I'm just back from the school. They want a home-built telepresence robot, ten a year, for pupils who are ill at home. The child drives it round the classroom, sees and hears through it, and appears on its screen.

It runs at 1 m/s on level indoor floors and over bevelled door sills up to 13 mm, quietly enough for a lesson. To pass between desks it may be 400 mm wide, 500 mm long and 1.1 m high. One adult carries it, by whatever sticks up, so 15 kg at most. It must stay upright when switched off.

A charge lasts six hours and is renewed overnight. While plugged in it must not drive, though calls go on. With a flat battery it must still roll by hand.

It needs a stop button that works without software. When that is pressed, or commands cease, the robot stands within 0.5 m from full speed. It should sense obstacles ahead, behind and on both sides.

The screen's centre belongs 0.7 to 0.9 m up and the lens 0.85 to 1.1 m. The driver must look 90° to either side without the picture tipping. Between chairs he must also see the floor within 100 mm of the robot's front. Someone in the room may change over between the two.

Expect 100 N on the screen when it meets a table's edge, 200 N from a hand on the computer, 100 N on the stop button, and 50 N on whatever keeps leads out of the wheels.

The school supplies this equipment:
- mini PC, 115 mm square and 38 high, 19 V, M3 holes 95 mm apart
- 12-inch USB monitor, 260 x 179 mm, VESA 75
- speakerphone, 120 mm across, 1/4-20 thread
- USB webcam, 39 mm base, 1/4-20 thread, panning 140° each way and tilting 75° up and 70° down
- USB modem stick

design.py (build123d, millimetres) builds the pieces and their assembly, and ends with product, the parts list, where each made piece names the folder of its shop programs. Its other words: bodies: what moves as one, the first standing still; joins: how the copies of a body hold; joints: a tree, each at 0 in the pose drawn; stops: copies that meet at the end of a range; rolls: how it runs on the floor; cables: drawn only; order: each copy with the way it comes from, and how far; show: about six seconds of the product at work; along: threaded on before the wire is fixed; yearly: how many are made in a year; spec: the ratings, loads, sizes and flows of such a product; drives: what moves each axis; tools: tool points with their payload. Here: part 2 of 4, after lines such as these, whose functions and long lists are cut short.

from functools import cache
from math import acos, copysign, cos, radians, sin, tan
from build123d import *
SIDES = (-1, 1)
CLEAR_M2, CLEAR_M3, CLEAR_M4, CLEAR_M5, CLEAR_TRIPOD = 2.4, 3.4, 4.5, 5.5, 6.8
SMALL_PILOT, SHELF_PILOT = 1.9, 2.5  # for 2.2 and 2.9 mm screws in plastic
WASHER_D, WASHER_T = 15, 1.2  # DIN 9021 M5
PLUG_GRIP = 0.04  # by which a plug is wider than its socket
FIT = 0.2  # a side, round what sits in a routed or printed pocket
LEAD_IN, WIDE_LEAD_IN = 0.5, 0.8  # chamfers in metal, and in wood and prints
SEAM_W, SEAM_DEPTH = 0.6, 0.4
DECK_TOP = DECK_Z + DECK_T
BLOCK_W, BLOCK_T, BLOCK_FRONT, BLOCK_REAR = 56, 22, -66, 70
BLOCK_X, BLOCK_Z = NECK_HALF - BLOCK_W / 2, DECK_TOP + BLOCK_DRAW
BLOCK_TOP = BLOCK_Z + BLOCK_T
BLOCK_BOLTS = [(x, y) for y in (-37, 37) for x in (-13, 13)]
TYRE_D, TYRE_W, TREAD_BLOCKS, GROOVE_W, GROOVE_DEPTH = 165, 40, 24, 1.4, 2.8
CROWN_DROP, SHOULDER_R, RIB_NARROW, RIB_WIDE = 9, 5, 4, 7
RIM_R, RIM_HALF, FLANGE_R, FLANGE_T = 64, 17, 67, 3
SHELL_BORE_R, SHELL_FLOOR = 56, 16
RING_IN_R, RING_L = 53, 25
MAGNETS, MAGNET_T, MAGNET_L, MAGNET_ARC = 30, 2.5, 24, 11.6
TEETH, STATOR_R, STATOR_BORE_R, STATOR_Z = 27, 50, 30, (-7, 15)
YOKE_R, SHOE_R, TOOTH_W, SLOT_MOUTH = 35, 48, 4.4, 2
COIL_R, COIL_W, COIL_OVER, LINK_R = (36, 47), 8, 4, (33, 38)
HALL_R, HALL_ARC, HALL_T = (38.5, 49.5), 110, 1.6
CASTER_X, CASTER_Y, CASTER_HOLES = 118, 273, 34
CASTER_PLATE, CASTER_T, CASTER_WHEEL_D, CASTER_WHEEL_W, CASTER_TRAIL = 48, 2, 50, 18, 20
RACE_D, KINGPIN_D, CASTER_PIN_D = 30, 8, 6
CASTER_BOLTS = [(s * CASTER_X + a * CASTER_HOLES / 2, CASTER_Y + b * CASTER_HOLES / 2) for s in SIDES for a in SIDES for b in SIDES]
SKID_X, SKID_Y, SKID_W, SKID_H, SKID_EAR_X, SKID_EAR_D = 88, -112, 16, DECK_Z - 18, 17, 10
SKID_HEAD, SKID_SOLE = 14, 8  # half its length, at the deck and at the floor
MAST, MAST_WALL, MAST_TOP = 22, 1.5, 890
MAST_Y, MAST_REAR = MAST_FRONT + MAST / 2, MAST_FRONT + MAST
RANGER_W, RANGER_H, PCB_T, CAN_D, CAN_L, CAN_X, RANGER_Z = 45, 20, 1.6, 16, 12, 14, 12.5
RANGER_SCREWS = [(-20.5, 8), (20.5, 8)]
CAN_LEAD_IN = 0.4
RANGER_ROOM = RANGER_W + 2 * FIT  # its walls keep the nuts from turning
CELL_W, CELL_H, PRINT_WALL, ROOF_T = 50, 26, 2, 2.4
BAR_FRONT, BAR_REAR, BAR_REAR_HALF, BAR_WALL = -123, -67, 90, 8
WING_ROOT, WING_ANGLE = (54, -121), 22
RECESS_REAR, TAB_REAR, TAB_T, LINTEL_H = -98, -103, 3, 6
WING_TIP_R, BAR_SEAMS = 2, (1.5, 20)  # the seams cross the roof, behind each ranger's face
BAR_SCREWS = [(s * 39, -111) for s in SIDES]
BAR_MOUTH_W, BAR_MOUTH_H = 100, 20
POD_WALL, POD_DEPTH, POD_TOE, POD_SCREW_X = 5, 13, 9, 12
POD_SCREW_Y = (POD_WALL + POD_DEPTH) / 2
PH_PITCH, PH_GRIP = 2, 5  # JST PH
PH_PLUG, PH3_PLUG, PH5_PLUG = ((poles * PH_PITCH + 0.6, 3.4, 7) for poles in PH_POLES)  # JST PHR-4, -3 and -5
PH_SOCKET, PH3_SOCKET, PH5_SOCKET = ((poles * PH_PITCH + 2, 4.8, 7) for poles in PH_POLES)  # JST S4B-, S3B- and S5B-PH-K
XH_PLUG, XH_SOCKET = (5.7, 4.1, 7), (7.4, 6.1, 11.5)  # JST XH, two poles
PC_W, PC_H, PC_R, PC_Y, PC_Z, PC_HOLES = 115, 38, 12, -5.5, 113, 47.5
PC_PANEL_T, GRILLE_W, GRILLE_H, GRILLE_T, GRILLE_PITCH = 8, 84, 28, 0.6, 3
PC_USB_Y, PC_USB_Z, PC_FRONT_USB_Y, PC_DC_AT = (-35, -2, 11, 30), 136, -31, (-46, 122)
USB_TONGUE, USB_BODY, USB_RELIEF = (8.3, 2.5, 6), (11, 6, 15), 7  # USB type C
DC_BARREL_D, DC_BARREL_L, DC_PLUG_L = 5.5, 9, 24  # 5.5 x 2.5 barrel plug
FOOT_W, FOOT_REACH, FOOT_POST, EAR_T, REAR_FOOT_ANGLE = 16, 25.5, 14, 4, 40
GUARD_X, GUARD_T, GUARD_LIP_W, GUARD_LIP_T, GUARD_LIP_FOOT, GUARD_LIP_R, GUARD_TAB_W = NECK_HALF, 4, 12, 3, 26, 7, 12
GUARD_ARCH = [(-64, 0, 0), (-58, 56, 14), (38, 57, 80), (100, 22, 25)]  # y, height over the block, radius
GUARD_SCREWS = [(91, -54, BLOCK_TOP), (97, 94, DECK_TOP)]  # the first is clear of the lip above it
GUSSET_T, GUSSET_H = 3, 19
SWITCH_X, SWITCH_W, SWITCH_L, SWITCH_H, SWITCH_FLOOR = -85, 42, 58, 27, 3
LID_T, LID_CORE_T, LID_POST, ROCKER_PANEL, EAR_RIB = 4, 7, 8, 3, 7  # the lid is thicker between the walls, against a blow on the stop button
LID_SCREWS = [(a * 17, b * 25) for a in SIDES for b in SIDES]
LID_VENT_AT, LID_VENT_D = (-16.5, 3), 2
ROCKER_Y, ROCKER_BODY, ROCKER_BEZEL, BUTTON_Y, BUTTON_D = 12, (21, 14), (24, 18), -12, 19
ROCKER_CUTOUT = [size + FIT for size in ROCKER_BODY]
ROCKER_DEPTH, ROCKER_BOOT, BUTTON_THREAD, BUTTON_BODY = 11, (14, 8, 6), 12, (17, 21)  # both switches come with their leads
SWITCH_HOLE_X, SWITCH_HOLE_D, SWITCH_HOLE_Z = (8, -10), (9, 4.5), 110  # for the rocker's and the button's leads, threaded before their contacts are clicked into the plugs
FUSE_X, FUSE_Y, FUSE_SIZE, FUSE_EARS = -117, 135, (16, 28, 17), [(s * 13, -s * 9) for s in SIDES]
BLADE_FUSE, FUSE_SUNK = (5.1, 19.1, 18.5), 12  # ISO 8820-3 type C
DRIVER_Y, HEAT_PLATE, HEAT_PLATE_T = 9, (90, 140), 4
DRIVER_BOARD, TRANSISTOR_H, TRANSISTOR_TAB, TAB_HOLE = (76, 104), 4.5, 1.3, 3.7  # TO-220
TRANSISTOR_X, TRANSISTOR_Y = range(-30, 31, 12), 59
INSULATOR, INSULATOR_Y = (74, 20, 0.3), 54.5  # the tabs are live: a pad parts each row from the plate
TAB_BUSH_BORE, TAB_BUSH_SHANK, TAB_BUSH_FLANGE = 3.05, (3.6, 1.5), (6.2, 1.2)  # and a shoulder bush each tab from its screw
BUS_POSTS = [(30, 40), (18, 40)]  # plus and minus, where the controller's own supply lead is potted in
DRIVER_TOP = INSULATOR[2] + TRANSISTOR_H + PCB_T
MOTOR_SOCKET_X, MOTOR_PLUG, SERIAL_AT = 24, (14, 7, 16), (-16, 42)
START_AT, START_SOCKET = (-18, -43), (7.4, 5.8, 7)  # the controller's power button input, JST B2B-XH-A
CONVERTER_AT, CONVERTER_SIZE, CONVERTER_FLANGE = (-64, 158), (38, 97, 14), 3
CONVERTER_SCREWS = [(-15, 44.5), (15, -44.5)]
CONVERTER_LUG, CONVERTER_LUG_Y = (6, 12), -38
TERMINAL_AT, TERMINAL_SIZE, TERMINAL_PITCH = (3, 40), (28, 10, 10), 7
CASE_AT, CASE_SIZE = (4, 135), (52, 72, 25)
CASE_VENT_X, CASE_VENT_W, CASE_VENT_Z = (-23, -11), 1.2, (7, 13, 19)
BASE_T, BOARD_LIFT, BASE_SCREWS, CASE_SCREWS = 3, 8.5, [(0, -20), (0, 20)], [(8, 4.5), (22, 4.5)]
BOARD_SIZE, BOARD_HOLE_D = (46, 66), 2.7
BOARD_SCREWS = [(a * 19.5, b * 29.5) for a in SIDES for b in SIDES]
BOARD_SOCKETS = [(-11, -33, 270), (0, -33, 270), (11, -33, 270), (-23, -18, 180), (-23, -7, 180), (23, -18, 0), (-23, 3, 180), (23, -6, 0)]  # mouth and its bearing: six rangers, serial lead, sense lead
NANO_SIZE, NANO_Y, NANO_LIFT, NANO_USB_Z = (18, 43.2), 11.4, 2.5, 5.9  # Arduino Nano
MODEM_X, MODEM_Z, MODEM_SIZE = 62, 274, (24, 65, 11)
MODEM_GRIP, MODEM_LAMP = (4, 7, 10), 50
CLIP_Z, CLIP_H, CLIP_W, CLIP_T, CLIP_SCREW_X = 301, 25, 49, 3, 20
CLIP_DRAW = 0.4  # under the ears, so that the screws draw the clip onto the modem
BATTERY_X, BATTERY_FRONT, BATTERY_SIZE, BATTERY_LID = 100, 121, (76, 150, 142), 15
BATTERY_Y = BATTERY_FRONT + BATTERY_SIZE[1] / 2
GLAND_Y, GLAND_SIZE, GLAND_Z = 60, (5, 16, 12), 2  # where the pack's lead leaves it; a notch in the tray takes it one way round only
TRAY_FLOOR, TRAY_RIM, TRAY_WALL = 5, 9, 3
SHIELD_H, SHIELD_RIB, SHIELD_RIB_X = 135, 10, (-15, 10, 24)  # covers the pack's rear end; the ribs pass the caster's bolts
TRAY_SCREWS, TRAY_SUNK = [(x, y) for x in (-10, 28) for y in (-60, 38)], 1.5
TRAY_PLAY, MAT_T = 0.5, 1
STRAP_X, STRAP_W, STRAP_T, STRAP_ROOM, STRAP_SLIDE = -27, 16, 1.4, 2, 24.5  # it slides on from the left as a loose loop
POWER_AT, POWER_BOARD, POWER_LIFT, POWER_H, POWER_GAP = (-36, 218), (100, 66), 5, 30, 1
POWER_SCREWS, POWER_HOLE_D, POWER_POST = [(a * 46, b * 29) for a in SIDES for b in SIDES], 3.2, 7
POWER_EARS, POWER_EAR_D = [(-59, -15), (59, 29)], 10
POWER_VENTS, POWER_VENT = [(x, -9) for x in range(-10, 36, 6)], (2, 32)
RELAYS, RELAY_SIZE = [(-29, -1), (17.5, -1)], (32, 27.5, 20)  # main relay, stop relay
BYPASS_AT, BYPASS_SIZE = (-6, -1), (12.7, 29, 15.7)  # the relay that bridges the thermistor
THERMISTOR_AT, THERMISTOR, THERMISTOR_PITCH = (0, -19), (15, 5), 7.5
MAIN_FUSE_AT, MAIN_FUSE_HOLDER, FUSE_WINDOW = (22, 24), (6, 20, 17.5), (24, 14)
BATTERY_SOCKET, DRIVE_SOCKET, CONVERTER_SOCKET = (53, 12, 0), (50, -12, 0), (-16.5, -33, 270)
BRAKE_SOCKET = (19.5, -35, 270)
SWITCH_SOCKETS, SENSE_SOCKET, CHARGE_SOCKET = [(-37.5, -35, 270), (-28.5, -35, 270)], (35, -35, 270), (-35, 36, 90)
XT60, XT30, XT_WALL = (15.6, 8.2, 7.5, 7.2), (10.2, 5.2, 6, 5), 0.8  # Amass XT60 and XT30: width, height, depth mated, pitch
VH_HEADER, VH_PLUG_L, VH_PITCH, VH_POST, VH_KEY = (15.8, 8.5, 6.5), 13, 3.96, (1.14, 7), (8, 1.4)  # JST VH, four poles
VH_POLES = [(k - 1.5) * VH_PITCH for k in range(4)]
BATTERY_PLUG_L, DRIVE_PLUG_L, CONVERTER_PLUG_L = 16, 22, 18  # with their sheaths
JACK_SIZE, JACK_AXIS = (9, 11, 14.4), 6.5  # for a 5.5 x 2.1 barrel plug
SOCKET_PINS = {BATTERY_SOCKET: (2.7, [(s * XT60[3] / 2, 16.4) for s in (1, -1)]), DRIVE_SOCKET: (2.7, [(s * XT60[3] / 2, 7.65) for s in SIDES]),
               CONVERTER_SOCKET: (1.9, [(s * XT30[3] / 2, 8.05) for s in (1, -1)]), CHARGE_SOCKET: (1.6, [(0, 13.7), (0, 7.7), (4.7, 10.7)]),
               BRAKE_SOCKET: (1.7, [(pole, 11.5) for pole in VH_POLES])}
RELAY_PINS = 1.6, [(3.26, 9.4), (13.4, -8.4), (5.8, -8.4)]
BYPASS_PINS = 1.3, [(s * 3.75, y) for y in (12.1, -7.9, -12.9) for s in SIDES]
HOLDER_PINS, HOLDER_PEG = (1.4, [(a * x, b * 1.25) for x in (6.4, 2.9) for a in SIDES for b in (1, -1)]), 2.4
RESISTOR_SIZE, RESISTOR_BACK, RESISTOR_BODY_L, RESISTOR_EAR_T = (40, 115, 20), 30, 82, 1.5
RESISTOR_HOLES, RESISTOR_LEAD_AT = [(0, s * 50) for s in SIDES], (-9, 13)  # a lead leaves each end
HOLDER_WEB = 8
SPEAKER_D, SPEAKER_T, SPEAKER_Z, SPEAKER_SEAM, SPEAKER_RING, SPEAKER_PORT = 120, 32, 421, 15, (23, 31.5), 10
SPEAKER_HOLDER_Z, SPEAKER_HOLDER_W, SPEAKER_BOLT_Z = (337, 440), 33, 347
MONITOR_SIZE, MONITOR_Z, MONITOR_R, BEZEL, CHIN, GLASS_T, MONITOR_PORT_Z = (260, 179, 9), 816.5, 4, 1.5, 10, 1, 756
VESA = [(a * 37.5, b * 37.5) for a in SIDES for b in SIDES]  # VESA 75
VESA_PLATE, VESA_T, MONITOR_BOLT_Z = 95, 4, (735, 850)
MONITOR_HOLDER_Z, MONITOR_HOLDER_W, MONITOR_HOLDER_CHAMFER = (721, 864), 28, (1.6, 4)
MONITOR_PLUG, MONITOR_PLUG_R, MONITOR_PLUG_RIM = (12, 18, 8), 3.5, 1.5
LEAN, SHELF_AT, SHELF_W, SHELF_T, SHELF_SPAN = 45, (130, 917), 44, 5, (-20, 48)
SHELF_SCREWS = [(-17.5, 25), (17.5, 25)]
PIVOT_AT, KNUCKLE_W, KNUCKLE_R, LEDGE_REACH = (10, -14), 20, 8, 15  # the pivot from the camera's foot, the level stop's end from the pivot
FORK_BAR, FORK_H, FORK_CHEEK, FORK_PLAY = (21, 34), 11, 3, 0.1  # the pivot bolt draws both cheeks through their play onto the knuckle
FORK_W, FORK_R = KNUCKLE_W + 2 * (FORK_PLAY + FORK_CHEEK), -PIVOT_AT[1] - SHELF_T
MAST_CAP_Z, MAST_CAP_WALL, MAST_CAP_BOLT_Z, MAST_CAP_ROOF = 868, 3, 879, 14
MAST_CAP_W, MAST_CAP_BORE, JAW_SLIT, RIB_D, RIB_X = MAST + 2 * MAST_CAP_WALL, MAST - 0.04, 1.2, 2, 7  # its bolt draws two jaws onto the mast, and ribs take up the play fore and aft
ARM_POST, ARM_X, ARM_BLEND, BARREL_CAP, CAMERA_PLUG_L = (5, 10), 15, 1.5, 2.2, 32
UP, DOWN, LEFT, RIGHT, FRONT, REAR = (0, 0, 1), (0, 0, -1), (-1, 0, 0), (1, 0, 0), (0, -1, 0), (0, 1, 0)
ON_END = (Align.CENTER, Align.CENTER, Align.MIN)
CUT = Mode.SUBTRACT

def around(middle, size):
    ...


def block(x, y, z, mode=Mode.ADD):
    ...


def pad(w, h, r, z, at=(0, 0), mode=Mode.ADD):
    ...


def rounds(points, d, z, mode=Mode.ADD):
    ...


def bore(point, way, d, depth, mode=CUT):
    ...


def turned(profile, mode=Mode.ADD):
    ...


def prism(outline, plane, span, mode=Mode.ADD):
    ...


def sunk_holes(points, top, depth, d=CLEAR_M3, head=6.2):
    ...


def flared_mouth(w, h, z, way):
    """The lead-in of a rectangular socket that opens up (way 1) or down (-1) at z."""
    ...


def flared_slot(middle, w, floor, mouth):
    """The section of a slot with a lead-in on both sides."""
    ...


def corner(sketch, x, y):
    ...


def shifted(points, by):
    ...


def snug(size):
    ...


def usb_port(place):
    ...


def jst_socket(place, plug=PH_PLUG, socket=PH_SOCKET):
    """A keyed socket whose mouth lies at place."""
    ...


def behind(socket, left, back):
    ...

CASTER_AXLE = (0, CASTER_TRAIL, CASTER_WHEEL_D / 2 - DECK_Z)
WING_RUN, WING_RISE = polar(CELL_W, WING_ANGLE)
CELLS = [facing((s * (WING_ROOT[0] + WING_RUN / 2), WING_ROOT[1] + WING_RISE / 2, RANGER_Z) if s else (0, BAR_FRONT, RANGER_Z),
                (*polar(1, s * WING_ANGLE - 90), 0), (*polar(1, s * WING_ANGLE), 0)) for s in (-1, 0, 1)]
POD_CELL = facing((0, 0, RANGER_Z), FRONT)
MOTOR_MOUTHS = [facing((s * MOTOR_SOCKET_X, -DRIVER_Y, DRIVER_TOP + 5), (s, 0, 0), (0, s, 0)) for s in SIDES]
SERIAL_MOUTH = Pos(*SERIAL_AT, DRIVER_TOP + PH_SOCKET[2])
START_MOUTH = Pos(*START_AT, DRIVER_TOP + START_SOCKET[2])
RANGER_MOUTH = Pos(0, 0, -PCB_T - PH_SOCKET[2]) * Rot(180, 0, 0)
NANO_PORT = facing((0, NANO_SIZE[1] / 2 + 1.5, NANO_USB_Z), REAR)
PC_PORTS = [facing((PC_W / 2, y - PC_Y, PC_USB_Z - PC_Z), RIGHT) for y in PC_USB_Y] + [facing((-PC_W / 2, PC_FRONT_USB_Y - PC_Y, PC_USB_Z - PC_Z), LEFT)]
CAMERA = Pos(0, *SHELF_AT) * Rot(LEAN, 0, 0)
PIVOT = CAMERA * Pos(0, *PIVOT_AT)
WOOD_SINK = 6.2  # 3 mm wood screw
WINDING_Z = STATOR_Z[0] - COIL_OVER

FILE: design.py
def make_winding():
    length = STATOR_Z[1] - STATOR_Z[0]
    with BuildPart() as coil:
        with BuildSketch(Plane.YZ.offset(COIL_R[0])):
            with Locations((0, sum(STATOR_Z) / 2)):
                RectangleRounded(COIL_W, length + 2 * COIL_OVER, 3)
                Rectangle(TOOTH_W, length, mode=CUT)
        extrude(amount=COIL_R[1] - COIL_R[0])
    with BuildPart() as winding:
        turned([(LINK_R[0], WINDING_Z - 0.1), (LINK_R[1], WINDING_Z - 0.1), (LINK_R[1], WINDING_Z + 2), (LINK_R[0], WINDING_Z + 2)])
        with PolarLocations(0, TEETH):
            add(coil.part)
    return winding.part


def make_hall_board():
    with BuildPart() as hall:
        with BuildSketch(Plane.XZ.rotated((0, 0, -HALL_ARC / 2))):
            with Locations((sum(HALL_R) / 2, WINDING_Z - HALL_T / 2)):
                Rectangle(HALL_R[1] - HALL_R[0], HALL_T)
        revolve(axis=Axis.Z, revolution_arc=HALL_ARC)
        with Locations(*[Rot(0, 0, (3 * k + 0.5) * 360 / TEETH) * Pos(SHOE_R + 0.6, 0, WINDING_Z) for k in (-1, 0, 1)]):
            Box(1.5, SLOT_MOUTH - 0.2, COIL_OVER + 3, align=ON_END)  # the three sensors, in the slots' mouths
    return hall.part


def make_magnet():
    with BuildPart() as magnet:
        with BuildSketch(Plane.XZ):
            with Locations((RING_IN_R - MAGNET_T / 2, SHELL_FLOOR - MAGNET_L / 2)):
                Rectangle(MAGNET_T, MAGNET_L)
        revolve(axis=Axis.Z, revolution_arc=MAGNET_ARC)
    return magnet.part


def make_tyre():
    r, half, pitch = TYRE_D / 2, TYRE_W / 2, 360 / TREAD_BLOCKS
    reach, floor = r * tan(radians(pitch / 2)), r - GROOVE_DEPTH

    def chevron(length, middle, ends, w):
        return [(-length, ends), (0, middle), (length, ends), (length, ends + w), (0, middle + w), (-length, ends + w)]

    with BuildPart() as groove:
        prism(chevron(reach, RIB_NARROW, RIB_WIDE, GROOVE_W), Plane.YZ, (floor, r + 1))
        prism(chevron(reach / 2, RIB_WIDE + 2.5, RIB_WIDE + 4, 0.9), Plane.YZ, (floor - 1.6, r + 1))
    with BuildPart() as cross_groove:
        prism([(floor - 0.3, RIB_WIDE + 0.5), (r + 1, RIB_WIDE + 0.5), (r + 1, half + 1), (r - 13, half + 1), (r - 13, half - 1), (r - 7.5, half - 4.5)], Plane.XZ, around(0, GROOVE_W))
    with BuildPart() as tyre:
        with BuildSketch(Plane.XZ) as section:
            with BuildLine():
                side = [(r - CROWN_DROP, half), (FLANGE_R + 1.5, half), (FLANGE_R + 0.5, half - 1), (FLANGE_R + 0.5, RIM_HALF), (RIM_R, RIM_HALF)]
                Polyline(*side, *[(x, -z) for x, z in side[::-1]])
                ThreePointArc((r - CROWN_DROP, -half), (r, 0), (r - CROWN_DROP, half))
            make_face()
            fillet([corner(section, r - CROWN_DROP, s * half) for s in SIDES], SHOULDER_R)
        revolve(axis=Axis.Z)
    rows = [Rot(0, 0, (k + flip / 2) * pitch) * Rot(180 * flip, 0, 0) for k in range(TREAD_BLOCKS) for flip in (0, 1)]
    return tyre.part.cut(*[row * tool for row in rows for tool in (*groove.solids(), Rot(0, 0, pitch / 2) * cross_groove.solid())])


@cache
def ring(inside, outside, height):
    with BuildPart() as part:
        Cylinder(outside / 2, height, align=ON_END)
        Cylinder(inside / 2, height, align=ON_END, mode=CUT)
    return part.part


def bearing_rings(d, outside, width, shoulder):
    return ring(d, shoulder, width), ring(shoulder + 0.2, outside, width)


# ---------------------------------------------------------------- printed pieces

def ranger_seat(face, wall, depth):
    """Holes for a ranger's cans, crystal and screws in a wall, and its room behind, open below."""
    with Locations(face), Locations(*[(s * CAN_X, 0, -wall) for s in SIDES]):
        Cylinder(CAN_D / 2 + FIT, wall + 1, align=ON_END, mode=CUT)
        Cone(CAN_D / 2 + FIT + CAN_LEAD_IN, CAN_D / 2 + FIT, CAN_LEAD_IN, align=ON_END, mode=CUT)
    with Locations(face), Locations(*[(x, y, -wall) for x, y in RANGER_SCREWS]):
        Cylinder(CLEAR_M2 / 2, wall + 1, align=ON_END, mode=CUT)
    with Locations(face), Locations((0, 7, -wall)):
        Box(9, 5, 3.5, align=ON_END, mode=CUT)
    with Locations(face), Locations((0, -ROOF_T / 2, -wall - depth)):
        Box(RANGER_ROOM, 2 * (RANGER_Z + 1) - ROOF_T, depth, align=ON_END, mode=CUT)


def make_sensor_bar():
    tip = (WING_ROOT[0] + WING_RUN, WING_ROOT[1] + WING_RISE)
    half = [(CELL_W / 2, BAR_FRONT), WING_ROOT, tip, (BAR_REAR_HALF, BAR_REAR)]
    recess_x = WING_ROOT[0] - (RECESS_REAR - WING_ROOT[1]) * tan(radians(WING_ANGLE))
    with BuildPart() as bar:
        prism(half + [(-x, y) for x, y in half[::-1]], Plane.XY, (0, CELL_H))
        across = bar.edges().filter_by(Axis.Z).sort_by(Axis.X)
        fillet([across[0], across[-1]], WING_TIP_R)
        room = [(tip[0] - 6, RECESS_REAR + PRINT_WALL), (BAR_REAR_HALF - 3, BAR_REAR - PRINT_WALL)]
        prism(room + [(-x, y) for x, y in room[::-1]], Plane.XY, (0, CELL_H - ROOF_T), CUT)
        for cell in CELLS:
            ranger_seat(cell, BAR_WALL, 24)
            with Locations(cell), Locations(*[(0, CELL_H - RANGER_Z, -back) for back in BAR_SEAMS]):
                Box(CELL_W + 2, 2 * SEAM_DEPTH, SEAM_W, mode=CUT)
        for s in SIDES:
            prism([(s * CELL_W / 2, BAR_FRONT), (s * WING_ROOT[0], BAR_FRONT), (s * WING_ROOT[0], WING_ROOT[1]), (s * recess_x, RECESS_REAR), (s * CELL_W / 2, RECESS_REAR)], Plane.XY, (TAB_T, CELL_H), CUT)
            block((s * CELL_W / 2, s * (recess_x - 1)), (TAB_REAR, RECESS_REAR + PRINT_WALL), (0, CELL_H - LINTEL_H), CUT)
        block(around(0, BAR_MOUTH_W), (BAR_REAR - PRINT_WALL, BAR_REAR), (0, BAR_MOUTH_H), CUT)
        sunk_holes(BAR_SCREWS, TAB_T, TAB_T)
    return bar.part


def make_ranger_pod():
    with BuildPart() as pod:
        block(around(0, CELL_W), (0, POD_DEPTH), (0, CELL_H))
        ranger_seat(POD_CELL, POD_WALL, POD_DEPTH)
        block(around(0, CELL_W), (-POD_TOE, POD_DEPTH), (0, ROOF_T))
        block(around(0, 2 * POD_SCREW_X + 8), (POD_WALL, POD_DEPTH), (CELL_H - ROOF_T - 1, CELL_H), CUT)
        sunk_holes([(s * POD_SCREW_X, POD_SCREW_Y) for s in SIDES], ROOF_T, ROOF_T)
    return pod.part


def make_skid():
    """Drawn on its head: z runs down from the deck."""
    ears = [(s * SKID_EAR_X, 0) for s in SIDES]
    with BuildPart() as skid:
        prism([(-SKID_HEAD, 0), (SKID_HEAD, 0), (SKID_SOLE, SKID_H), (-SKID_SOLE, SKID_H)], Plane.YZ, around(0, SKID_W))
        chamfer(skid.edges().group_by(Axis.Z)[-1], WIDE_LEAD_IN)
        block(around(0, 2 * SKID_EAR_X), around(0, SKID_EAR_D), (0, EAR_T))
        rounds(ears, SKID_EAR_D, (0, EAR_T))
        sunk_holes(ears, EAR_T, EAR_T)
    return skid.part


def make_pc_foot():
    height = PC_Z - BLOCK_TOP
    with BuildPart() as foot:
        with BuildSketch():
            with Locations((FOOT_REACH / 2, 0)):
                SlotCenterToCenter(FOOT_REACH, FOOT_W)
        extrude(amount=EAR_T)
        rounds([(0, 0)], FOOT_W, (0, height))
        block((0, FOOT_POST), around(0, FOOT_W), (0, height))
        rounds([(0, 0)], CLEAR_M3, (0, height), CUT)
        rounds([(0, 0)], 6.5, (0, height - EAR_T), CUT)
        sunk_holes([(FOOT_REACH, 0)], EAR_T, EAR_T)
    return foot.part


def make_cable_guard():
    rear, step, foot = GUARD_ARCH[-1][0], BLOCK_REAR + 1, DECK_TOP - BLOCK_TOP
    with BuildSketch() as arch:
        Polygon((step, 0), (step, foot), (rear, foot), *[(y, z) for y, z, r in GUARD_ARCH[::-1]], align=None)
        for y, z, r in GUARD_ARCH[1:]:
            fillet(corner(arch, y, z), r)
    with BuildSketch() as lip:
        add(arch.sketch)
        add(offset(arch.sketch, -GUARD_LIP_T, mode=Mode.PRIVATE), mode=CUT)
        with Locations((GUARD_ARCH[0][0], GUARD_LIP_FOOT)):
            Rectangle(rear - GUARD_ARCH[0][0], rear, align=Align.MIN, mode=Mode.INTERSECT)
    with BuildPart() as guard:
        extrude(Plane.YZ * arch.sketch, GUARD_T, dir=LEFT)
        extrude(Plane.YZ * lip.sketch, GUARD_LIP_W, dir=LEFT)
        with BuildSketch(Plane.XZ):
            with Locations((-GUARD_LIP_W, GUARD_LIP_FOOT)):
                Rectangle(2 * GUARD_LIP_R, 2 * GUARD_LIP_R)
            with Locations((GUARD_LIP_R - GUARD_LIP_W, GUARD_LIP_FOOT + GUARD_LIP_R)):
                Circle(GUARD_LIP_R, mode=CUT)
        extrude(amount=-GUARD_ARCH[0][0], mode=CUT)  # rounds the lip's front end
        for x, y, z in GUARD_SCREWS:
            reach, level = x - GUARD_X, z - BLOCK_TOP
            block((reach, -GUARD_T + 1), around(y, GUARD_TAB_W), (level, level + EAR_T))
            rounds([(reach, y)], GUARD_TAB_W, (level, level + EAR_T))
            inward = 1 if y < 0 else -1
            side = y + inward * (GUARD_TAB_W + GUSSET_T - 1) / 2
            prism([(-1, level), (reach - 2, level), (reach - 2, level + EAR_T), (-GUARD_T, level + GUSSET_H), (-1, level + GUSSET_H)], Plane.XZ, around(-side, GUSSET_T))
            sunk_holes([(reach, y)], level + EAR_T, EAR_T)
    return guard.part


def make_switch_box():
    height = SWITCH_H - LID_T
    with BuildPart() as box:
        block(around(0, SWITCH_W), around(0, SWITCH_L), (0, height))
        block(around(0, SWITCH_W - 2 * PRINT_WALL), around(0, SWITCH_L - 2 * PRINT_WALL), (SWITCH_FLOOR, height), CUT)
        with Locations(*LID_SCREWS):
            Box(LID_POST, LID_POST, height, align=ON_END)
        rounds(LID_SCREWS, SMALL_PILOT, (height - 9, height), CUT)
        ears = shifted(BLOCK_BOLTS[2:], (-BLOCK_X - SWITCH_X, 0))  # under the block's rear bolts
        rounds(ears, WASHER_D, (0, SWITCH_FLOOR))
        block((ears[0][0] - WASHER_D / 2, SWITCH_W / 2), (SWITCH_L / 2, ears[0][1]), (0, SWITCH_FLOOR))
        block(around(-BLOCK_X - SWITCH_X, 9), (SWITCH_L / 2, ears[0][1]), (0, EAR_RIB))
        rounds(ears, CLEAR_M5, (0, SWITCH_FLOOR), CUT)
        for x, d in zip(SWITCH_HOLE_X, SWITCH_HOLE_D):
            bore((x, -SWITCH_L / 2, SWITCH_HOLE_Z - BLOCK_TOP), REAR, d, PRINT_WALL)
    return box.part


def make_switch_lid():
    with BuildPart() as lid:
        block(around(0, SWITCH_W - 2 * (PRINT_WALL + FIT)), around(0, SWITCH_L - 2 * (PRINT_WALL + FIT)), (-LID_CORE_T, -LID_T))
        with Locations(*LID_SCREWS):
            Box(LID_POST + 2 * FIT, LID_POST + 2 * FIT, 2 * LID_CORE_T, mode=CUT)
        block(around(0, SWITCH_W), around(0, SWITCH_L), (-LID_T, 0))
        block(around(0, ROCKER_CUTOUT[0]), around(ROCKER_Y, ROCKER_CUTOUT[1]), (-LID_CORE_T, 0), CUT)
        block(around(0, ROCKER_BEZEL[0]), around(ROCKER_Y, 7), (-LID_CORE_T, -ROCKER_PANEL), CUT)  # room for the rocker's catches
        rounds([(0, BUTTON_Y)], BUTTON_D + 2 * FIT, (-LID_CORE_T, 0), CUT)
        rounds(LID_SCREWS, 2.6, (-LID_T, 0), CUT)
        rounds([LID_VENT_AT], LID_VENT_D, (-LID_CORE_T, 0), CUT)
    return lid.part


BASE_W, BASE_L = (size - 2 * (PRINT_WALL + FIT) for size in CASE_SIZE[:2])


def make_controller_base():
    with BuildPart() as base:
        pad(BASE_W, BASE_L, 1, (0, BASE_T))
        rounds(BOARD_SCREWS, 6, (0, BOARD_LIFT))
        rounds(BOARD_SCREWS, SMALL_PILOT, (1, BOARD_LIFT), CUT)
        for y, z in CASE_SCREWS:  # on the side away from the converter
            block((BASE_W / 2 - 7, BASE_W / 2 + FIT), around(y, 8), (0, BOARD_LIFT - 1))
            bore((BASE_W / 2 + FIT, y, z), LEFT, SMALL_PILOT, 6)
        sunk_holes(BASE_SCREWS, BASE_T, BASE_T)
    return base.part

def make_controller_cover():
    w, length, depth = CASE_SIZE
    with BuildPart() as cover:
        pad(w, length, 1, (0, depth - PRINT_WALL))
        chamfer(cover.edges().group_by(Axis.Z)[-1], SEAM_W)  # the seam behind its face
        pad(w, length, 1, (depth - PRINT_WALL, depth))
        for z in CASE_VENT_Z:
            block(CASE_VENT_X, (length / 2 - PRINT_WALL, length / 2), around(z, CASE_VENT_W), CUT)
        block(around(0, w - 2 * PRINT_WALL), around(0, length - 2 * PRINT_WALL), (0, depth - PRINT_WALL), CUT)
        top = BOARD_LIFT + PCB_T + PH_SOCKET[1] + 1
        for angle in (0, 180, 270):  # a window for each row of plugs, open toward the upright
            row = [(x, y) for x, y, a in BOARD_SOCKETS if a == angle]
            block((min(x for x, y in row) - 6, max(x for x, y in row) + 6), (min(y for x, y in row) - 6, max(y for x, y in row) + 6), (0, top), CUT)
        block(around(0, USB_BODY[0] + 2), (length / 2 - PRINT_WALL, length / 2), (0, BOARD_LIFT + PCB_T + NANO_USB_Z + 4), CUT)
        for y, z in CASE_SCREWS:
            bore((w / 2, y, z), LEFT, 2.6, PRINT_WALL)
    return cover.part


def make_modem_clip():
    w, _, depth = MODEM_SIZE
    with BuildPart() as clip:
        pad(CLIP_W, CLIP_H, 4, (CLIP_DRAW, CLIP_DRAW + CLIP_T))
        block(around(0, w + 2 * (FIT + PRINT_WALL)), around(0, CLIP_H), (CLIP_DRAW, depth + CLIP_T))
        block(around(0, w + 2 * FIT), around(0, CLIP_H), (0, depth), CUT)
        sunk_holes([(s * CLIP_SCREW_X, 0) for s in SIDES], CLIP_DRAW + CLIP_T, CLIP_T)
    return clip.part


def mast_channel(width, span, bolts, middle):
    """A channel that embraces the mast from the front; its web's face is z = 0."""
    y = (span[0] - middle, span[1] - middle)
    block(around(0, width), y, (-HOLDER_WEB - MAST, 0))
    prism(flared_slot(0, MAST + 2 * FIT, -HOLDER_WEB, -HOLDER_WEB - MAST), Plane.XZ, (-y[1], -y[0]), CUT)
    for z in bolts:
        bore((-width / 2, z - middle, -HOLDER_WEB - MAST / 2), RIGHT, CLEAR_M4, width)


def make_speaker_holder():
    with BuildPart() as holder:
        mast_channel(SPEAKER_HOLDER_W, SPEAKER_HOLDER_Z, [SPEAKER_BOLT_Z], SPEAKER_Z)
        rounds([(0, 0)], 60, (-VESA_T, 0))
        rounds([(0, 0)], CLEAR_TRIPOD, (-HOLDER_WEB, 0), CUT)
    return holder.part


def make_monitor_holder():
    half, foot, (run, rise) = MONITOR_HOLDER_W / 2, MONITOR_HOLDER_Z[0] - MONITOR_Z, MONITOR_HOLDER_CHAMFER
    with BuildPart() as holder:
        mast_channel(MONITOR_HOLDER_W, MONITOR_HOLDER_Z, MONITOR_BOLT_Z, MONITOR_Z)
        for s in SIDES:
            prism([(s * half, foot + rise), (s * half, foot), (s * (half - run), foot)], Plane.XY, (-HOLDER_WEB - MAST, 0), CUT)
        pad(VESA_PLATE, VESA_PLATE, 10, (-VESA_T, 0))
        rounds(VESA, CLEAR_M4, (-VESA_T, 0), CUT)
    return holder.part


def make_mast_cap():
    """The shelf leans on the slope in front of the knuckle, and stands level when its fork meets the ledge behind."""
    slope, pivot = (place.position - Vector(0, MAST_Y, MAST_TOP) for place in (CAMERA * Pos(0, 0, -SHELF_T), PIVOT))
    half, foot, room = MAST_CAP_W / 2, MAST_CAP_Z - MAST_TOP, MAST + 2 * FIT
    rise, roof = tan(radians(LEAN)), MAST_CAP_ROOF
    front, tail, ledge = pivot.Y - KNUCKLE_R, pivot.Y + LEDGE_REACH, pivot.Z + FORK_R - FORK_H
    with BuildPart() as cap:
        with BuildSketch(Plane.YZ):
            Polygon((front, 0), (half, 0), (tail, tail - half), (tail, ledge), (pivot.Y, ledge), (front, pivot.Z), align=None)
            with Locations((pivot.Y, pivot.Z)):
                Circle(KNUCKLE_R)
        extrude(amount=KNUCKLE_W / 2, both=True)
        chamfer(cap.edges().filter_by(Plane.YZ), WIDE_LEAD_IN)
        bore((-KNUCKLE_W / 2, pivot.Y, pivot.Z), RIGHT, CLEAR_M4, KNUCKLE_W)
        prism([(-half, foot), (half, foot), (half, 0), (half + roof, roof), (slope.Y - (slope.Z - roof) / rise, roof), (-half, slope.Z - (slope.Y + half) * rise)], Plane.YZ, around(0, MAST_CAP_W))
        block(around(0, MAST_CAP_BORE), around(0, room), (foot, 0), CUT)
        for s in SIDES:
            block(around(0, MAST_CAP_W), (s * (room / 2 - JAW_SLIT), s * room / 2), (foot, 0), CUT)
        rounds([(a * RIB_X, b * (MAST_CAP_BORE + RIB_D) / 2) for a in SIDES for b in SIDES], RIB_D, (foot, 0))
        flared_mouth(MAST_CAP_BORE, MAST_CAP_BORE, foot, -1)
        bore((-half, 0, MAST_CAP_BOLT_Z - MAST_TOP), RIGHT, CLEAR_M4, MAST_CAP_W)
    return cap.part


def make_shelf_fork():
    """A bar under the shelf, with two thin cheeks that reach forward round the cap's knuckle."""
    (y, z), under = PIVOT_AT, -SHELF_T - FORK_H
    with BuildPart() as fork:
        with BuildSketch(Plane.YZ):
            Polygon((y - FORK_R, z), (y, under), (FORK_BAR[0], under), (FORK_BAR[0], -SHELF_T), (y - FORK_R, -SHELF_T), align=None)
            with Locations(PIVOT_AT):
                Circle(FORK_R)
        extrude(amount=FORK_W / 2, both=True)
        block(around(0, KNUCKLE_W + 2 * FORK_PLAY), (y - FORK_R, FORK_BAR[0]), (z - FORK_R, -SHELF_T), CUT)
        inner_faces = fork.faces().filter_by(Axis.X).sort_by(Axis.X)[1:3]
        chamfer(inner_faces.edges().filter_by_position(Axis.Y, y - FORK_R, FORK_BAR[0], (True, False)), WIDE_LEAD_IN)
        pad(SHELF_W, FORK_BAR[1] - FORK_BAR[0], 3, (under, -SHELF_T), (0, sum(FORK_BAR) / 2))
        bore((-FORK_W / 2, y, z), RIGHT, CLEAR_M4, FORK_W)
        rounds(SHELF_SCREWS, SHELF_PILOT, (under, -SHELF_T), CUT)
    return fork.part


def make_camera_shelf():
    with BuildPart() as shelf:
        pad(SHELF_W, SHELF_SPAN[1] - SHELF_SPAN[0], 3, (-SHELF_T, 0), (0, sum(SHELF_SPAN) / 2))
        rounds([(0, 0)], CLEAR_TRIPOD, (-SHELF_T, 0), CUT)
        rounds(SHELF_SCREWS, CLEAR_M3, (-SHELF_T, 0), CUT)
        pad(9, 22, 4, (-SHELF_T, 0), (0, SHELF_SPAN[1]), CUT)  # way for the camera's lead
    return shelf.part


def make_battery_tray():
    w, length = (size + 2 * TRAY_PLAY for size in BATTERY_SIZE[:2])
    top, lane = TRAY_FLOOR + TRAY_RIM, (-w, STRAP_X + STRAP_W / 2 + TRAY_PLAY)
    with BuildPart() as tray:
        pad(w + 2 * TRAY_WALL, length + 2 * TRAY_WALL, TRAY_WALL, (0, top))
        block(around(0, w), around(0, length), (TRAY_FLOOR, top), CUT)
        flared_mouth(w, length, top, 1)
        block((lane[1], BATTERY_SIZE[0] / 2), (length / 2, length / 2 + TRAY_WALL), (0, SHIELD_H))
        chamfer(tray.edges().group_by(Axis.Z)[-1].sort_by(Axis.Y)[0], WIDE_LEAD_IN)
        back = length / 2 + TRAY_WALL
        for x in SHIELD_RIB_X:
            prism([(back, 0), (back + SHIELD_RIB, 0), (back + SHIELD_RIB, top), (back, SHIELD_H)], Plane.YZ, around(x, TRAY_WALL))
        block(lane, around(0, 2 * length), (0, STRAP_ROOM), CUT)  # the strap's way, open to the left
        for s in SIDES:
            block(lane, (s * BATTERY_SIZE[1] / 2, s * length), (0, top), CUT)
        block((-w, -w / 2), around(GLAND_Y, GLAND_SIZE[1] + 2), (TRAY_FLOOR, top), CUT)
        rounds(shifted(CASTER_BOLTS[4:], (-BATTERY_X, -BATTERY_Y)), WASHER_D + 2, (0, top), CUT)
        rounds(TRAY_SCREWS, WOOD_SINK, (TRAY_FLOOR - TRAY_SUNK, TRAY_FLOOR), CUT)
        sunk_holes(TRAY_SCREWS, TRAY_FLOOR - TRAY_SUNK, TRAY_FLOOR)
    return tray.part


def make_power_box():
    w, length = (size + 2 * POWER_GAP for size in POWER_BOARD)
    board, roof = POWER_LIFT + PCB_T, POWER_H - PRINT_WALL
    rows = [([BATTERY_SOCKET], XT60), ([DRIVE_SOCKET], XT60), ([SENSE_SOCKET], PH5_SOCKET), ([CHARGE_SOCKET], JACK_SIZE), (SWITCH_SOCKETS, XH_SOCKET), ([CONVERTER_SOCKET], XT30),
            ([BRAKE_SOCKET], VH_HEADER)]
    with BuildPart() as box:
        pad(w + 2 * PRINT_WALL, length + 2 * PRINT_WALL, PRINT_WALL, (0, POWER_H))
        for x, y in POWER_EARS:
            block((0, x), around(y, POWER_EAR_D), (0, EAR_T))
        rounds(POWER_EARS, POWER_EAR_D, (0, EAR_T))
        sunk_holes(POWER_EARS, EAR_T, EAR_T)
        block(around(0, w), around(0, length), (0, roof), CUT)
        for x, y in POWER_SCREWS:
            block((x - copysign(POWER_POST / 2, x), copysign(w / 2, x)), (y - copysign(POWER_POST / 2, y), copysign(length / 2, y)), (board, roof))
        rounds(POWER_SCREWS, SHELF_PILOT, (board, board + 10), CUT)
        for sockets, size in rows:  # windows for the plugs, open toward the deck
            with Locations(*[Pos(x, y) * Rot(0, 0, bearing) for x, y, bearing in sockets]):
                Box(8, size[0] + 2, board + size[1] + 1, align=ON_END, mode=CUT)
        pad(*FUSE_WINDOW, 2, (roof, POWER_H), MAIN_FUSE_AT, CUT)
        with Locations(*[(x, y, roof) for x, y in POWER_VENTS]):
            Box(*POWER_VENT, PRINT_WALL, align=ON_END, mode=CUT)
    return box.part


# ---------------------------------------------------------------- circuit boards

def make_power_board():
    with BuildPart() as board:
        block(around(0, POWER_BOARD[0]), around(0, POWER_BOARD[1]), (0, PCB_T))
        rounds(POWER_SCREWS, POWER_HOLE_D, (0, PCB_T), CUT)
        for socket, (d, pins) in SOCKET_PINS.items():
            rounds([behind(socket, *pin) for pin in pins], d, (0, PCB_T), CUT)
        for middle, (d, pins) in [(MAIN_FUSE_AT, HOLDER_PINS), (BYPASS_AT, BYPASS_PINS)] + [(relay, RELAY_PINS) for relay in RELAYS]:
            rounds(shifted(pins, middle), d, (0, PCB_T), CUT)
        rounds([MAIN_FUSE_AT], HOLDER_PEG, (0, PCB_T), CUT)
    return board.part


def make_sensor_board():
    with BuildPart() as board:
        block(around(0, BOARD_SIZE[0]), around(0, BOARD_SIZE[1]), (0, PCB_T))
        rounds(BOARD_SCREWS, BOARD_HOLE_D, (0, PCB_T), CUT)
    return board.part


# ---------------------------------------------------------------- bought units

def make_caster_plate():
    with BuildPart() as plate:
        pad(CASTER_PLATE, CASTER_PLATE, 6, (-CASTER_T, 0))
        turned([(0, 0), (RACE_D / 2, 0), (RACE_D / 2, -6), (KINGPIN_D / 2, -6), (KINGPIN_D / 2, -11.6), (7, -11.6), (6, -13), (0, -13)])
        rounds([(a * CASTER_HOLES / 2, b * CASTER_HOLES / 2) for a in SIDES for b in SIDES], CLEAR_M5, (-CASTER_T, 0), CUT)
    return plate.part


def make_caster_fork():
    _, y, z = CASTER_AXLE
    inside = CASTER_WHEEL_W / 2 + 1
    with BuildPart() as fork:
        rounds([(0, 0)], RACE_D, (-11.5, -6))
        for s in SIDES:
            prism([(-8, -10), (8, -10), (y + 7, z + 3), (y + 5, z - 6), (y - 5, z - 6), (-8, -20)], Plane.YZ, around(s * (inside + CASTER_T / 2), CASTER_T))
            bore((s * inside, y, z), (s, 0, 0), 10, CASTER_T + 0.8, Mode.ADD)
        bore((-inside, y, z), RIGHT, CASTER_PIN_D, 2 * inside, Mode.ADD)
        rounds([(0, 0)], KINGPIN_D + 0.1, (-11.5, -6), CUT)
    return fork.part


def make_caster_wheel():
    r, half, hole = CASTER_WHEEL_D / 2, CASTER_WHEEL_W / 2, CASTER_PIN_D / 2 + 0.05
    side = [(hole, half + 0.9), (6, half + 0.9), (7, half - 3), (16, half - 3), (17, half), (r, half)]
    with BuildPart() as wheel:
        turned(side + [(x, -z) for x, z in side[::-1]])
        fillet(wheel.edges().filter_by(GeomType.CIRCLE).group_by(SortBy.RADIUS)[-1], 4)
    return wheel.part


def make_ranger():
    with BuildPart() as ranger:
        block(around(0, RANGER_W), around(0, RANGER_H), (-PCB_T, 0))
        rounds([(x, s * y) for x, y in RANGER_SCREWS for s in SIDES], 2.2, (-PCB_T, 0), CUT)
        cans = [(s * CAN_X, 0) for s in SIDES]
        rounds(cans, CAN_D, (0, CAN_L))
        rounds(cans, CAN_D - 3, (CAN_L - 1, CAN_L), CUT)
        rounds(cans, 6, (CAN_L - 1, CAN_L - 0.4))
        with Locations(*[(x, y, CAN_L - 1) for x, y in cans]), PolarLocations(0, 3, angular_range=180):
            Box(CAN_D - 2, 0.8, 0.8, align=ON_END)  # grille
        pad(8, 3.6, 1.7, (0, 3), (0, 7))
        jst_socket(RANGER_MOUTH)
    return ranger.part


def jst_plug(size):
    with BuildPart() as plug:
        block(around(0, size[0]), around(0, size[1]), (-PH_GRIP, size[2] - PH_GRIP))
        block(around(0, 2.6), (0, size[1] / 2 + 0.6), (-PH_GRIP, 0))
    return plug.part


def make_lead_plug():
    return jst_plug(PH_PLUG)


def make_serial_plug():
    return jst_plug(PH3_PLUG)


def make_sense_plug():
    return jst_plug(PH5_PLUG)


def make_switch_plug():
    return jst_plug(XH_PLUG)


def make_switch_socket():
    with BuildPart() as socket:
        jst_socket(Location(), XH_PLUG, XH_SOCKET)
    return socket.part


def make_lead_socket():
    with BuildPart() as socket:
        jst_socket(Location())
    return socket.part


def make_serial_socket():
    with BuildPart() as socket:
        jst_socket(Location(), PH3_PLUG, PH3_SOCKET)
    return socket.part


def make_sense_socket():
    with BuildPart() as socket:
        jst_socket(Location(), PH5_PLUG, PH5_SOCKET)
    return socket.part


def make_nano():
    w, length = NANO_SIZE
    with BuildPart() as nano:
        block(around(0, w), around(0, length), (NANO_LIFT, NANO_LIFT + PCB_T))
        for s in SIDES:
            block(around(s * 7.62, 2.5), around(0, 38.1), (0, NANO_LIFT))
        block(around(0, 7), around(-3, 7), (NANO_LIFT, NANO_LIFT + PCB_T + 1))
        block(around(0, USB_TONGUE[0] + 1), (NANO_PORT.position.Y - 7, NANO_PORT.position.Y), around(NANO_USB_Z, 3.6))
        usb_port(NANO_PORT)
    return nano.part


def make_motor_board():
    with BuildPart() as board:
        block(around(0, DRIVER_BOARD[0]), around(0, DRIVER_BOARD[1]), (DRIVER_TOP - PCB_T, DRIVER_TOP))
        chamfer(board.edges().filter_by(Axis.Z), 3)
        block(around(0, 10), around(0, 10), (DRIVER_TOP, DRIVER_TOP + 1.4))  # microcontroller
        for s in SIDES:
            for x in (-14, 0, 14):
                block(around(x, 5), around(s * 32, 4), (DRIVER_TOP, DRIVER_TOP + 1.6))  # gate drivers
            block((s * (MOTOR_SOCKET_X - 12), s * MOTOR_SOCKET_X), around(-DRIVER_Y, MOTOR_PLUG[0] + 3), (DRIVER_TOP, DRIVER_TOP + 10))
        for mouth in MOTOR_MOUTHS:
            with Locations(mouth):
                Box(*snug(MOTOR_PLUG), mode=CUT)
                with Locations((0, MOTOR_PLUG[1] / 2, 0)):
                    Box(3.4, 4, MOTOR_PLUG[2], mode=CUT)  # for the plug's key
        rounds([(28, -32)], 12, (DRIVER_TOP, DRIVER_TOP + 8))  # buzzer
        block(around(-26, 10), around(-30, 10), (DRIVER_TOP, DRIVER_TOP + 5))  # regulator's choke
        with Locations(*[(x, y, DRIVER_TOP) for x, y in BUS_POSTS]):
            Box(8, 8, 10, align=ON_END)
        jst_socket(SERIAL_MOUTH)
        jst_socket(START_MOUTH, XH_PLUG, START_SOCKET)
    return board.part


def make_transistor():
    with BuildPart() as transistor:
        block(around(0, 10), (-13, 3.5), (0, TRANSISTOR_TAB))
        block(around(0, 10), (-13, -3.5), (0, TRANSISTOR_H))
        rounds([(0, 0)], TAB_HOLE, (0, TRANSISTOR_TAB), CUT)
    return transistor.part


def make_insulating_pad():
    with BuildPart() as insulator:
        block(around(0, INSULATOR[0]), around(INSULATOR_Y, INSULATOR[1]), (0, INSULATOR[2]))
        rounds([(x, TRANSISTOR_Y) for x in TRANSISTOR_X], TAB_HOLE, (0, INSULATOR[2]), CUT)
    return insulator.part


def make_insulating_bush():
    (shank_d, shank_l), (flange_d, flange_t) = TAB_BUSH_SHANK, TAB_BUSH_FLANGE
    with BuildPart() as bush:
        rounds([(0, 0)], flange_d, (0, flange_t))
        rounds([(0, 0)], shank_d, (-shank_l, 0))
        rounds([(0, 0)], TAB_BUSH_BORE, (-shank_l, flange_t), CUT)
    return bush.part


def make_capacitor():
    with BuildPart() as capacitor:
        Cylinder(5, 17, align=ON_END)
        fillet(capacitor.edges().sort_by(Axis.Z)[-1], 0.8)
    return capacitor.part


def make_motor_plug():
    with BuildPart() as plug:
        Box(*MOTOR_PLUG)
        block(around(0, 3), (0, MOTOR_PLUG[1] / 2 + 1), (-MOTOR_PLUG[2] / 2, 0))  # key
    return plug.part


def pc_panel_room(mode):
    block((PC_W / 2 - PC_PANEL_T, PC_W / 2), around(0, PC_W), (2, PC_H - 3), mode)


def make_pc_case():
    with BuildPart() as case:
        pad(PC_W, PC_W, PC_R, (0, PC_H))
        fillet(case.edges().group_by(Axis.Z)[-1], 1.5)
        pc_panel_room(CUT)
        for s in SIDES:
            block(around(0, GRILLE_W), (s * (PC_W / 2 - GRILLE_T), s * PC_W / 2), around(PC_H / 2 - 1, GRILLE_H), CUT)
            block(around(0, GRILLE_W - 3), (s * (PC_W / 2 - 4), s * PC_W / 2), around(PC_H / 2 - 1, GRILLE_H - 3), CUT)
        rounds([(a * PC_HOLES, b * PC_HOLES) for a in SIDES for b in SIDES], 3, (0, 6), CUT)  # M3
        usb_port(PC_PORTS[4])
        usb_port(Pos(0, 18, 0) * PC_PORTS[4])
        bore((-PC_W / 2, 12, PC_USB_Z - PC_Z), RIGHT, 3.6, 8)  # headphones
        bore((-PC_W / 2, 32, PC_USB_Z - PC_Z), RIGHT, 9, 0.6)  # power button
    return case.part


def make_pc_panel():
    with BuildPart() as panel:
        pad(PC_W, PC_W, PC_R, (0, PC_H))
        pc_panel_room(Mode.INTERSECT)
        rounds([(PC_HOLES, b * PC_HOLES) for b in SIDES], 3, (0, 6), CUT)
        for port in PC_PORTS[:4]:
            usb_port(port)
        bore((PC_W / 2, PC_DC_AT[0] - PC_Y, PC_DC_AT[1] - PC_Z), LEFT, DC_BARREL_D - PLUG_GRIP, PC_PANEL_T)
        for y, w, h in ((-22, 15, 5), (0, 14, 11), (26, 15, 5)):  # HDMI, network, HDMI
            block((PC_W / 2 - 6, PC_W / 2), around(y, w), around(11, h), CUT)
        with Locations(*[(PC_W / 2, y, PC_H - 7.5) for y in range(-36, 37, 8)]):
            Box(10, 6, 4, mode=CUT)  # the blower's outlet
    return panel.part


def make_pc_grille():
    lock = Pos(29, -10)  # Kensington slot
    places = [p for p in GridLocations(GRILLE_PITCH, GRILLE_PITCH, 27, 8).local_locations if (p.position - lock.position).length > 6]
    holes = [p * Rot(0, 0, 45) * Wire.make_rect(1.2, 1.2) for p in places] + [lock * Wire.make_rect(7, 3)]
    return Solid.extrude(Face(Wire.make_rect(GRILLE_W, GRILLE_H), holes), (0, 0, GRILLE_T))


def usb_tongue():
    block(around(0, USB_TONGUE[0]), around(0, USB_TONGUE[1]), (-USB_TONGUE[2], 0))


def make_usb_plug():
    with BuildPart() as plug:
        usb_tongue()
        pad(*USB_BODY[:2], 2.5, (0, USB_BODY[2]))
        turned([(0, USB_BODY[2]), (2.9, USB_BODY[2]), (2.1, USB_BODY[2] + USB_RELIEF), (0, USB_BODY[2] + USB_RELIEF)])
    return plug.part


def make_camera_plug():
    with BuildPart() as plug:
        pad(15, 7, 3, (0, CAMERA_PLUG_L))
        fillet(plug.edges().group_by(Axis.Z)[-1], 2)
        usb_tongue()
        bore((0, 0, CAMERA_PLUG_L - 4.5), REAR, 5, 10, Mode.ADD)
    return plug.part


def make_monitor_plug():
    (w, length, depth), front = MONITOR_PLUG, -4
    with BuildPart() as plug:
        block(around(0, w), (front, front + length), (0, depth))
        fillet(plug.edges().filter_by(Axis.Y).group_by(Axis.Z)[-1], MONITOR_PLUG_R)
        with BuildSketch(Plane.XZ.offset(-front)):
            with Locations((0, depth / 2)):
                RectangleRounded(w - 2 * MONITOR_PLUG_RIM, depth - 2 * MONITOR_PLUG_RIM, MONITOR_PLUG_R - MONITOR_PLUG_RIM)
        extrude(amount=-SEAM_DEPTH, mode=CUT)  # grip
        usb_tongue()
        rounds([(0, 10)], 5, (-7, 0))
    return plug.part


def make_dc_plug():
    with BuildPart() as plug:
        turned([(0, 1 - DC_BARREL_L), (DC_BARREL_D / 2, 1 - DC_BARREL_L), (DC_BARREL_D / 2, 0), (4.5, 0), (4.5, 15), (3, DC_PLUG_L), (0, DC_PLUG_L)])
    return plug.part


def make_rocker_switch():
    with BuildPart() as switch:
        pad(*ROCKER_BEZEL, 1, (0, 2))
        block(around(0, ROCKER_BODY[0]), around(0, ROCKER_BODY[1]), (-ROCKER_DEPTH, 0))
        prism([(-9.5, 2), (9.5, 2), (9.5, 5.5), (0, 3.2), (-9.5, 2.6)], Plane.XZ, around(0, 13))
        for s in SIDES:
            prism([(s * 10, -ROCKER_PANEL), (s * 11.2, -ROCKER_PANEL), (s * 10, -8)], Plane.XZ, around(0, 5))  # catches
        pad(*ROCKER_BOOT[:2], 2, (-ROCKER_DEPTH - ROCKER_BOOT[2], -ROCKER_DEPTH))  # covers the tabs and their leads' ends
    return switch.part


def make_stop_button():
    with BuildPart() as button:
        turned([(0, -BUTTON_THREAD), (BUTTON_D / 2, -BUTTON_THREAD), (BUTTON_D / 2, 0), (11, 0), (11, 0.6), (9.5, 2), (7.6, 2), (7.6, 0.8), (7, 0.8), (7, 2.6), (4, 3.4), (0, 3.6)])
        rounds([(0, 0)], BUTTON_BODY[0], (-BUTTON_BODY[1], -BUTTON_THREAD))  # its leads are potted into the side
    return button.part


def fuse_slot(top):
    block(around(0, BLADE_FUSE[0] - PLUG_GRIP), around(0, BLADE_FUSE[1]), (top - FUSE_SUNK, top), CUT)


def make_fuse_holder():
    w, length, height = FUSE_SIZE
    with BuildPart() as holder:
        pad(w, length, 2, (0, height))
        for x, y in FUSE_EARS:
            block((x, 0), around(y, 10), (0, EAR_T))
        rounds(FUSE_EARS, 10, (0, EAR_T))
        sunk_holes(FUSE_EARS, EAR_T, EAR_T)
        fuse_slot(height)
    return holder.part


def make_main_fuse_holder():
    with BuildPart() as holder:
        Box(*MAIN_FUSE_HOLDER, align=ON_END)
        fuse_slot(MAIN_FUSE_HOLDER[2])
    return holder.part


def relay_case(size):
    with BuildPart() as relay:
        pad(*size[:2], 1, (0, size[2]))
        chamfer(relay.edges().group_by(Axis.Z)[-1], 0.5)
    return relay.part


def make_relay():
    return relay_case(RELAY_SIZE)


def make_bypass_relay():
    return relay_case(BYPASS_SIZE)


def make_brake_resistor():
    w, length, height = RESISTOR_SIZE
    side = [(w / 2, 0), (w / 2, height / 4), (RESISTOR_BACK / 2, height)]
    with BuildPart() as resistor:
        pad(w, length, 3, (0, RESISTOR_EAR_T))
        prism(side + [(-x, z) for x, z in side[::-1]], Plane.XZ, around(0, RESISTOR_BODY_L))
        with Locations((0, 0, height)), GridLocations(RESISTOR_BACK / 6, 0, 5, 1):
            Box(2, RESISTOR_BODY_L, 2, mode=CUT)  # cooling grooves
        rounds(RESISTOR_HOLES, CLEAR_M4, (0, RESISTOR_EAR_T), CUT)
    return resistor.part


def vh_posts(side, mode):
    with Locations(*[(x, 0, -VH_POST[1]) for x in VH_POLES]):
        Box(side, side, VH_POST[1], align=ON_END, mode=mode)


def make_brake_socket():
    """The tips of its posts are z = 0."""
    w, height, depth = VH_HEADER
    with BuildPart() as header:
        block(around(0, w), around(0, height), (-VH_POST[1] - depth, -VH_POST[1]))
        vh_posts(VH_POST[0], Mode.ADD)
        block(around(0, VH_KEY[0]), (height / 2 - VH_KEY[1], height / 2), (-VH_POST[1], 0))  # keys the plug
    return header.part

def make_brake_plug():
    w, height, _ = VH_HEADER
    with BuildPart() as plug:
        block(around(0, w), around(0, height), (-VH_POST[1], VH_PLUG_L - VH_POST[1]))
        vh_posts(VH_POST[0] - PLUG_GRIP, CUT)
        block(around(0, VH_KEY[0] + 2 * FIT), (height / 2 - VH_KEY[1] - FIT, height / 2), (-VH_POST[1], FIT), CUT)
    return plug.part


def make_inrush_thermistor():
    d, t = THERMISTOR
    with BuildPart() as thermistor:
        bore((-t / 2, 0, d / 2 + 3), RIGHT, d, t, Mode.ADD)
        fillet(thermistor.edges().filter_by(GeomType.CIRCLE), 1.5)
        rounds([(0, s * THERMISTOR_PITCH / 2) for s in SIDES], 2, (0, d / 2))  # its legs, in their solder
    return thermistor.part


def xt_key(w, h, span, mode=Mode.ADD):
    """The section of an XT connector, bevelled at its minus pole."""
    bevel = 0.3 * h
    prism([(-w / 2, -h / 2), (w / 2 - bevel, -h / 2), (w / 2, bevel - h / 2), (w / 2, h / 2 - bevel), (w / 2 - bevel, h / 2), (-w / 2, h / 2)], Plane.XY, span, mode)


def xt_half(size, length, male):
    """Its mating face is z = 0, and its body runs up (a plug) or down (a socket). The live half is the female one, whose nose enters the male's shroud."""
    w, h, mated, _ = size
    with BuildPart() as half:
        xt_key(w, h, sorted((0, length)))
        if male:
            xt_key(w - 2 * XT_WALL - PLUG_GRIP, h - 2 * XT_WALL - PLUG_GRIP, sorted((0, copysign(mated, length))), CUT)
        else:
            xt_key(w - 2 * XT_WALL, h - 2 * XT_WALL, sorted((0, -copysign(mated, length))))
    return half.part


def make_battery_socket():
    return xt_half(XT60, -18, male=True)


def make_battery_plug():
    return xt_half(XT60, BATTERY_PLUG_L, male=False)


def make_drive_socket():
    return xt_half(XT60, -9.5, male=False)


def make_drive_plug():
    return xt_half(XT60, DRIVE_PLUG_L, male=True)


def make_converter_socket():
    return xt_half(XT30, -9.8, male=False)


def make_converter_plug():
    return xt_half(XT30, CONVERTER_PLUG_L, male=True)


def make_fuse():
    with BuildPart() as fuse:
        block(around(0, BLADE_FUSE[0]), around(0, BLADE_FUSE[1]), (-FUSE_SUNK, BLADE_FUSE[2] - FUSE_SUNK))
        chamfer(fuse.edges().group_by(Axis.Z)[-1], 0.6)
    return fuse.part


def make_converter():
    w, length, depth = CONVERTER_SIZE
    with BuildPart() as converter:
        pad(w, length, 3, (0, CONVERTER_FLANGE))
        pad(*CONVERTER_LUG, 2, (0, CONVERTER_FLANGE), (-w / 2, CONVERTER_LUG_Y))
        pad(w, 66, 2, (0, depth))
        chamfer(converter.edges().group_by(Axis.Z)[-1], 1)
        rounds([(-14.5, 36.5)], 5, (0, 9))  # voltage trimmer
        sunk_holes(CONVERTER_SCREWS, CONVERTER_FLANGE, CONVERTER_FLANGE)
    return converter.part


TERMINAL_X = [(k - 1.5) * TERMINAL_PITCH for k in range(4)]


def make_terminal_block():
    w, length, depth = TERMINAL_SIZE
    with BuildPart() as terminal:
        block(around(0, w), around(0, length), (0, depth))
        rounds([(x, 0) for x in TERMINAL_X], 4, (depth - 2, depth), CUT)
        for x in TERMINAL_X:
            bore((x, length / 2, 4), FRONT, 3, 3)
    return terminal.part


def make_modem():
    w, length, depth = MODEM_SIZE
    with BuildPart() as modem:
        pad(w, length, 6, (0, depth), (0, length / 2))
        fillet(modem.edges().group_by(Axis.Z)[-1], 2)
        for y in MODEM_GRIP:
            block(around(0, w), around(y, SEAM_W), (depth - SEAM_DEPTH, depth), CUT)
        rounds([(0, MODEM_LAMP)], 2, (depth - SEAM_DEPTH, depth), CUT)
        block(around(0, 12), (-12, 0), around(depth / 2, 4.5))  # USB type A
    return modem.part


def make_modem_socket():
    with BuildPart() as socket:
        pad(14, 8, 2, (0, 25))
        turned([(0, 25), (3.5, 25), (2, 35), (0, 35)])
        block(around(0, 12), around(0, 4.5 - PLUG_GRIP), (0, 12), CUT)
    return socket.part
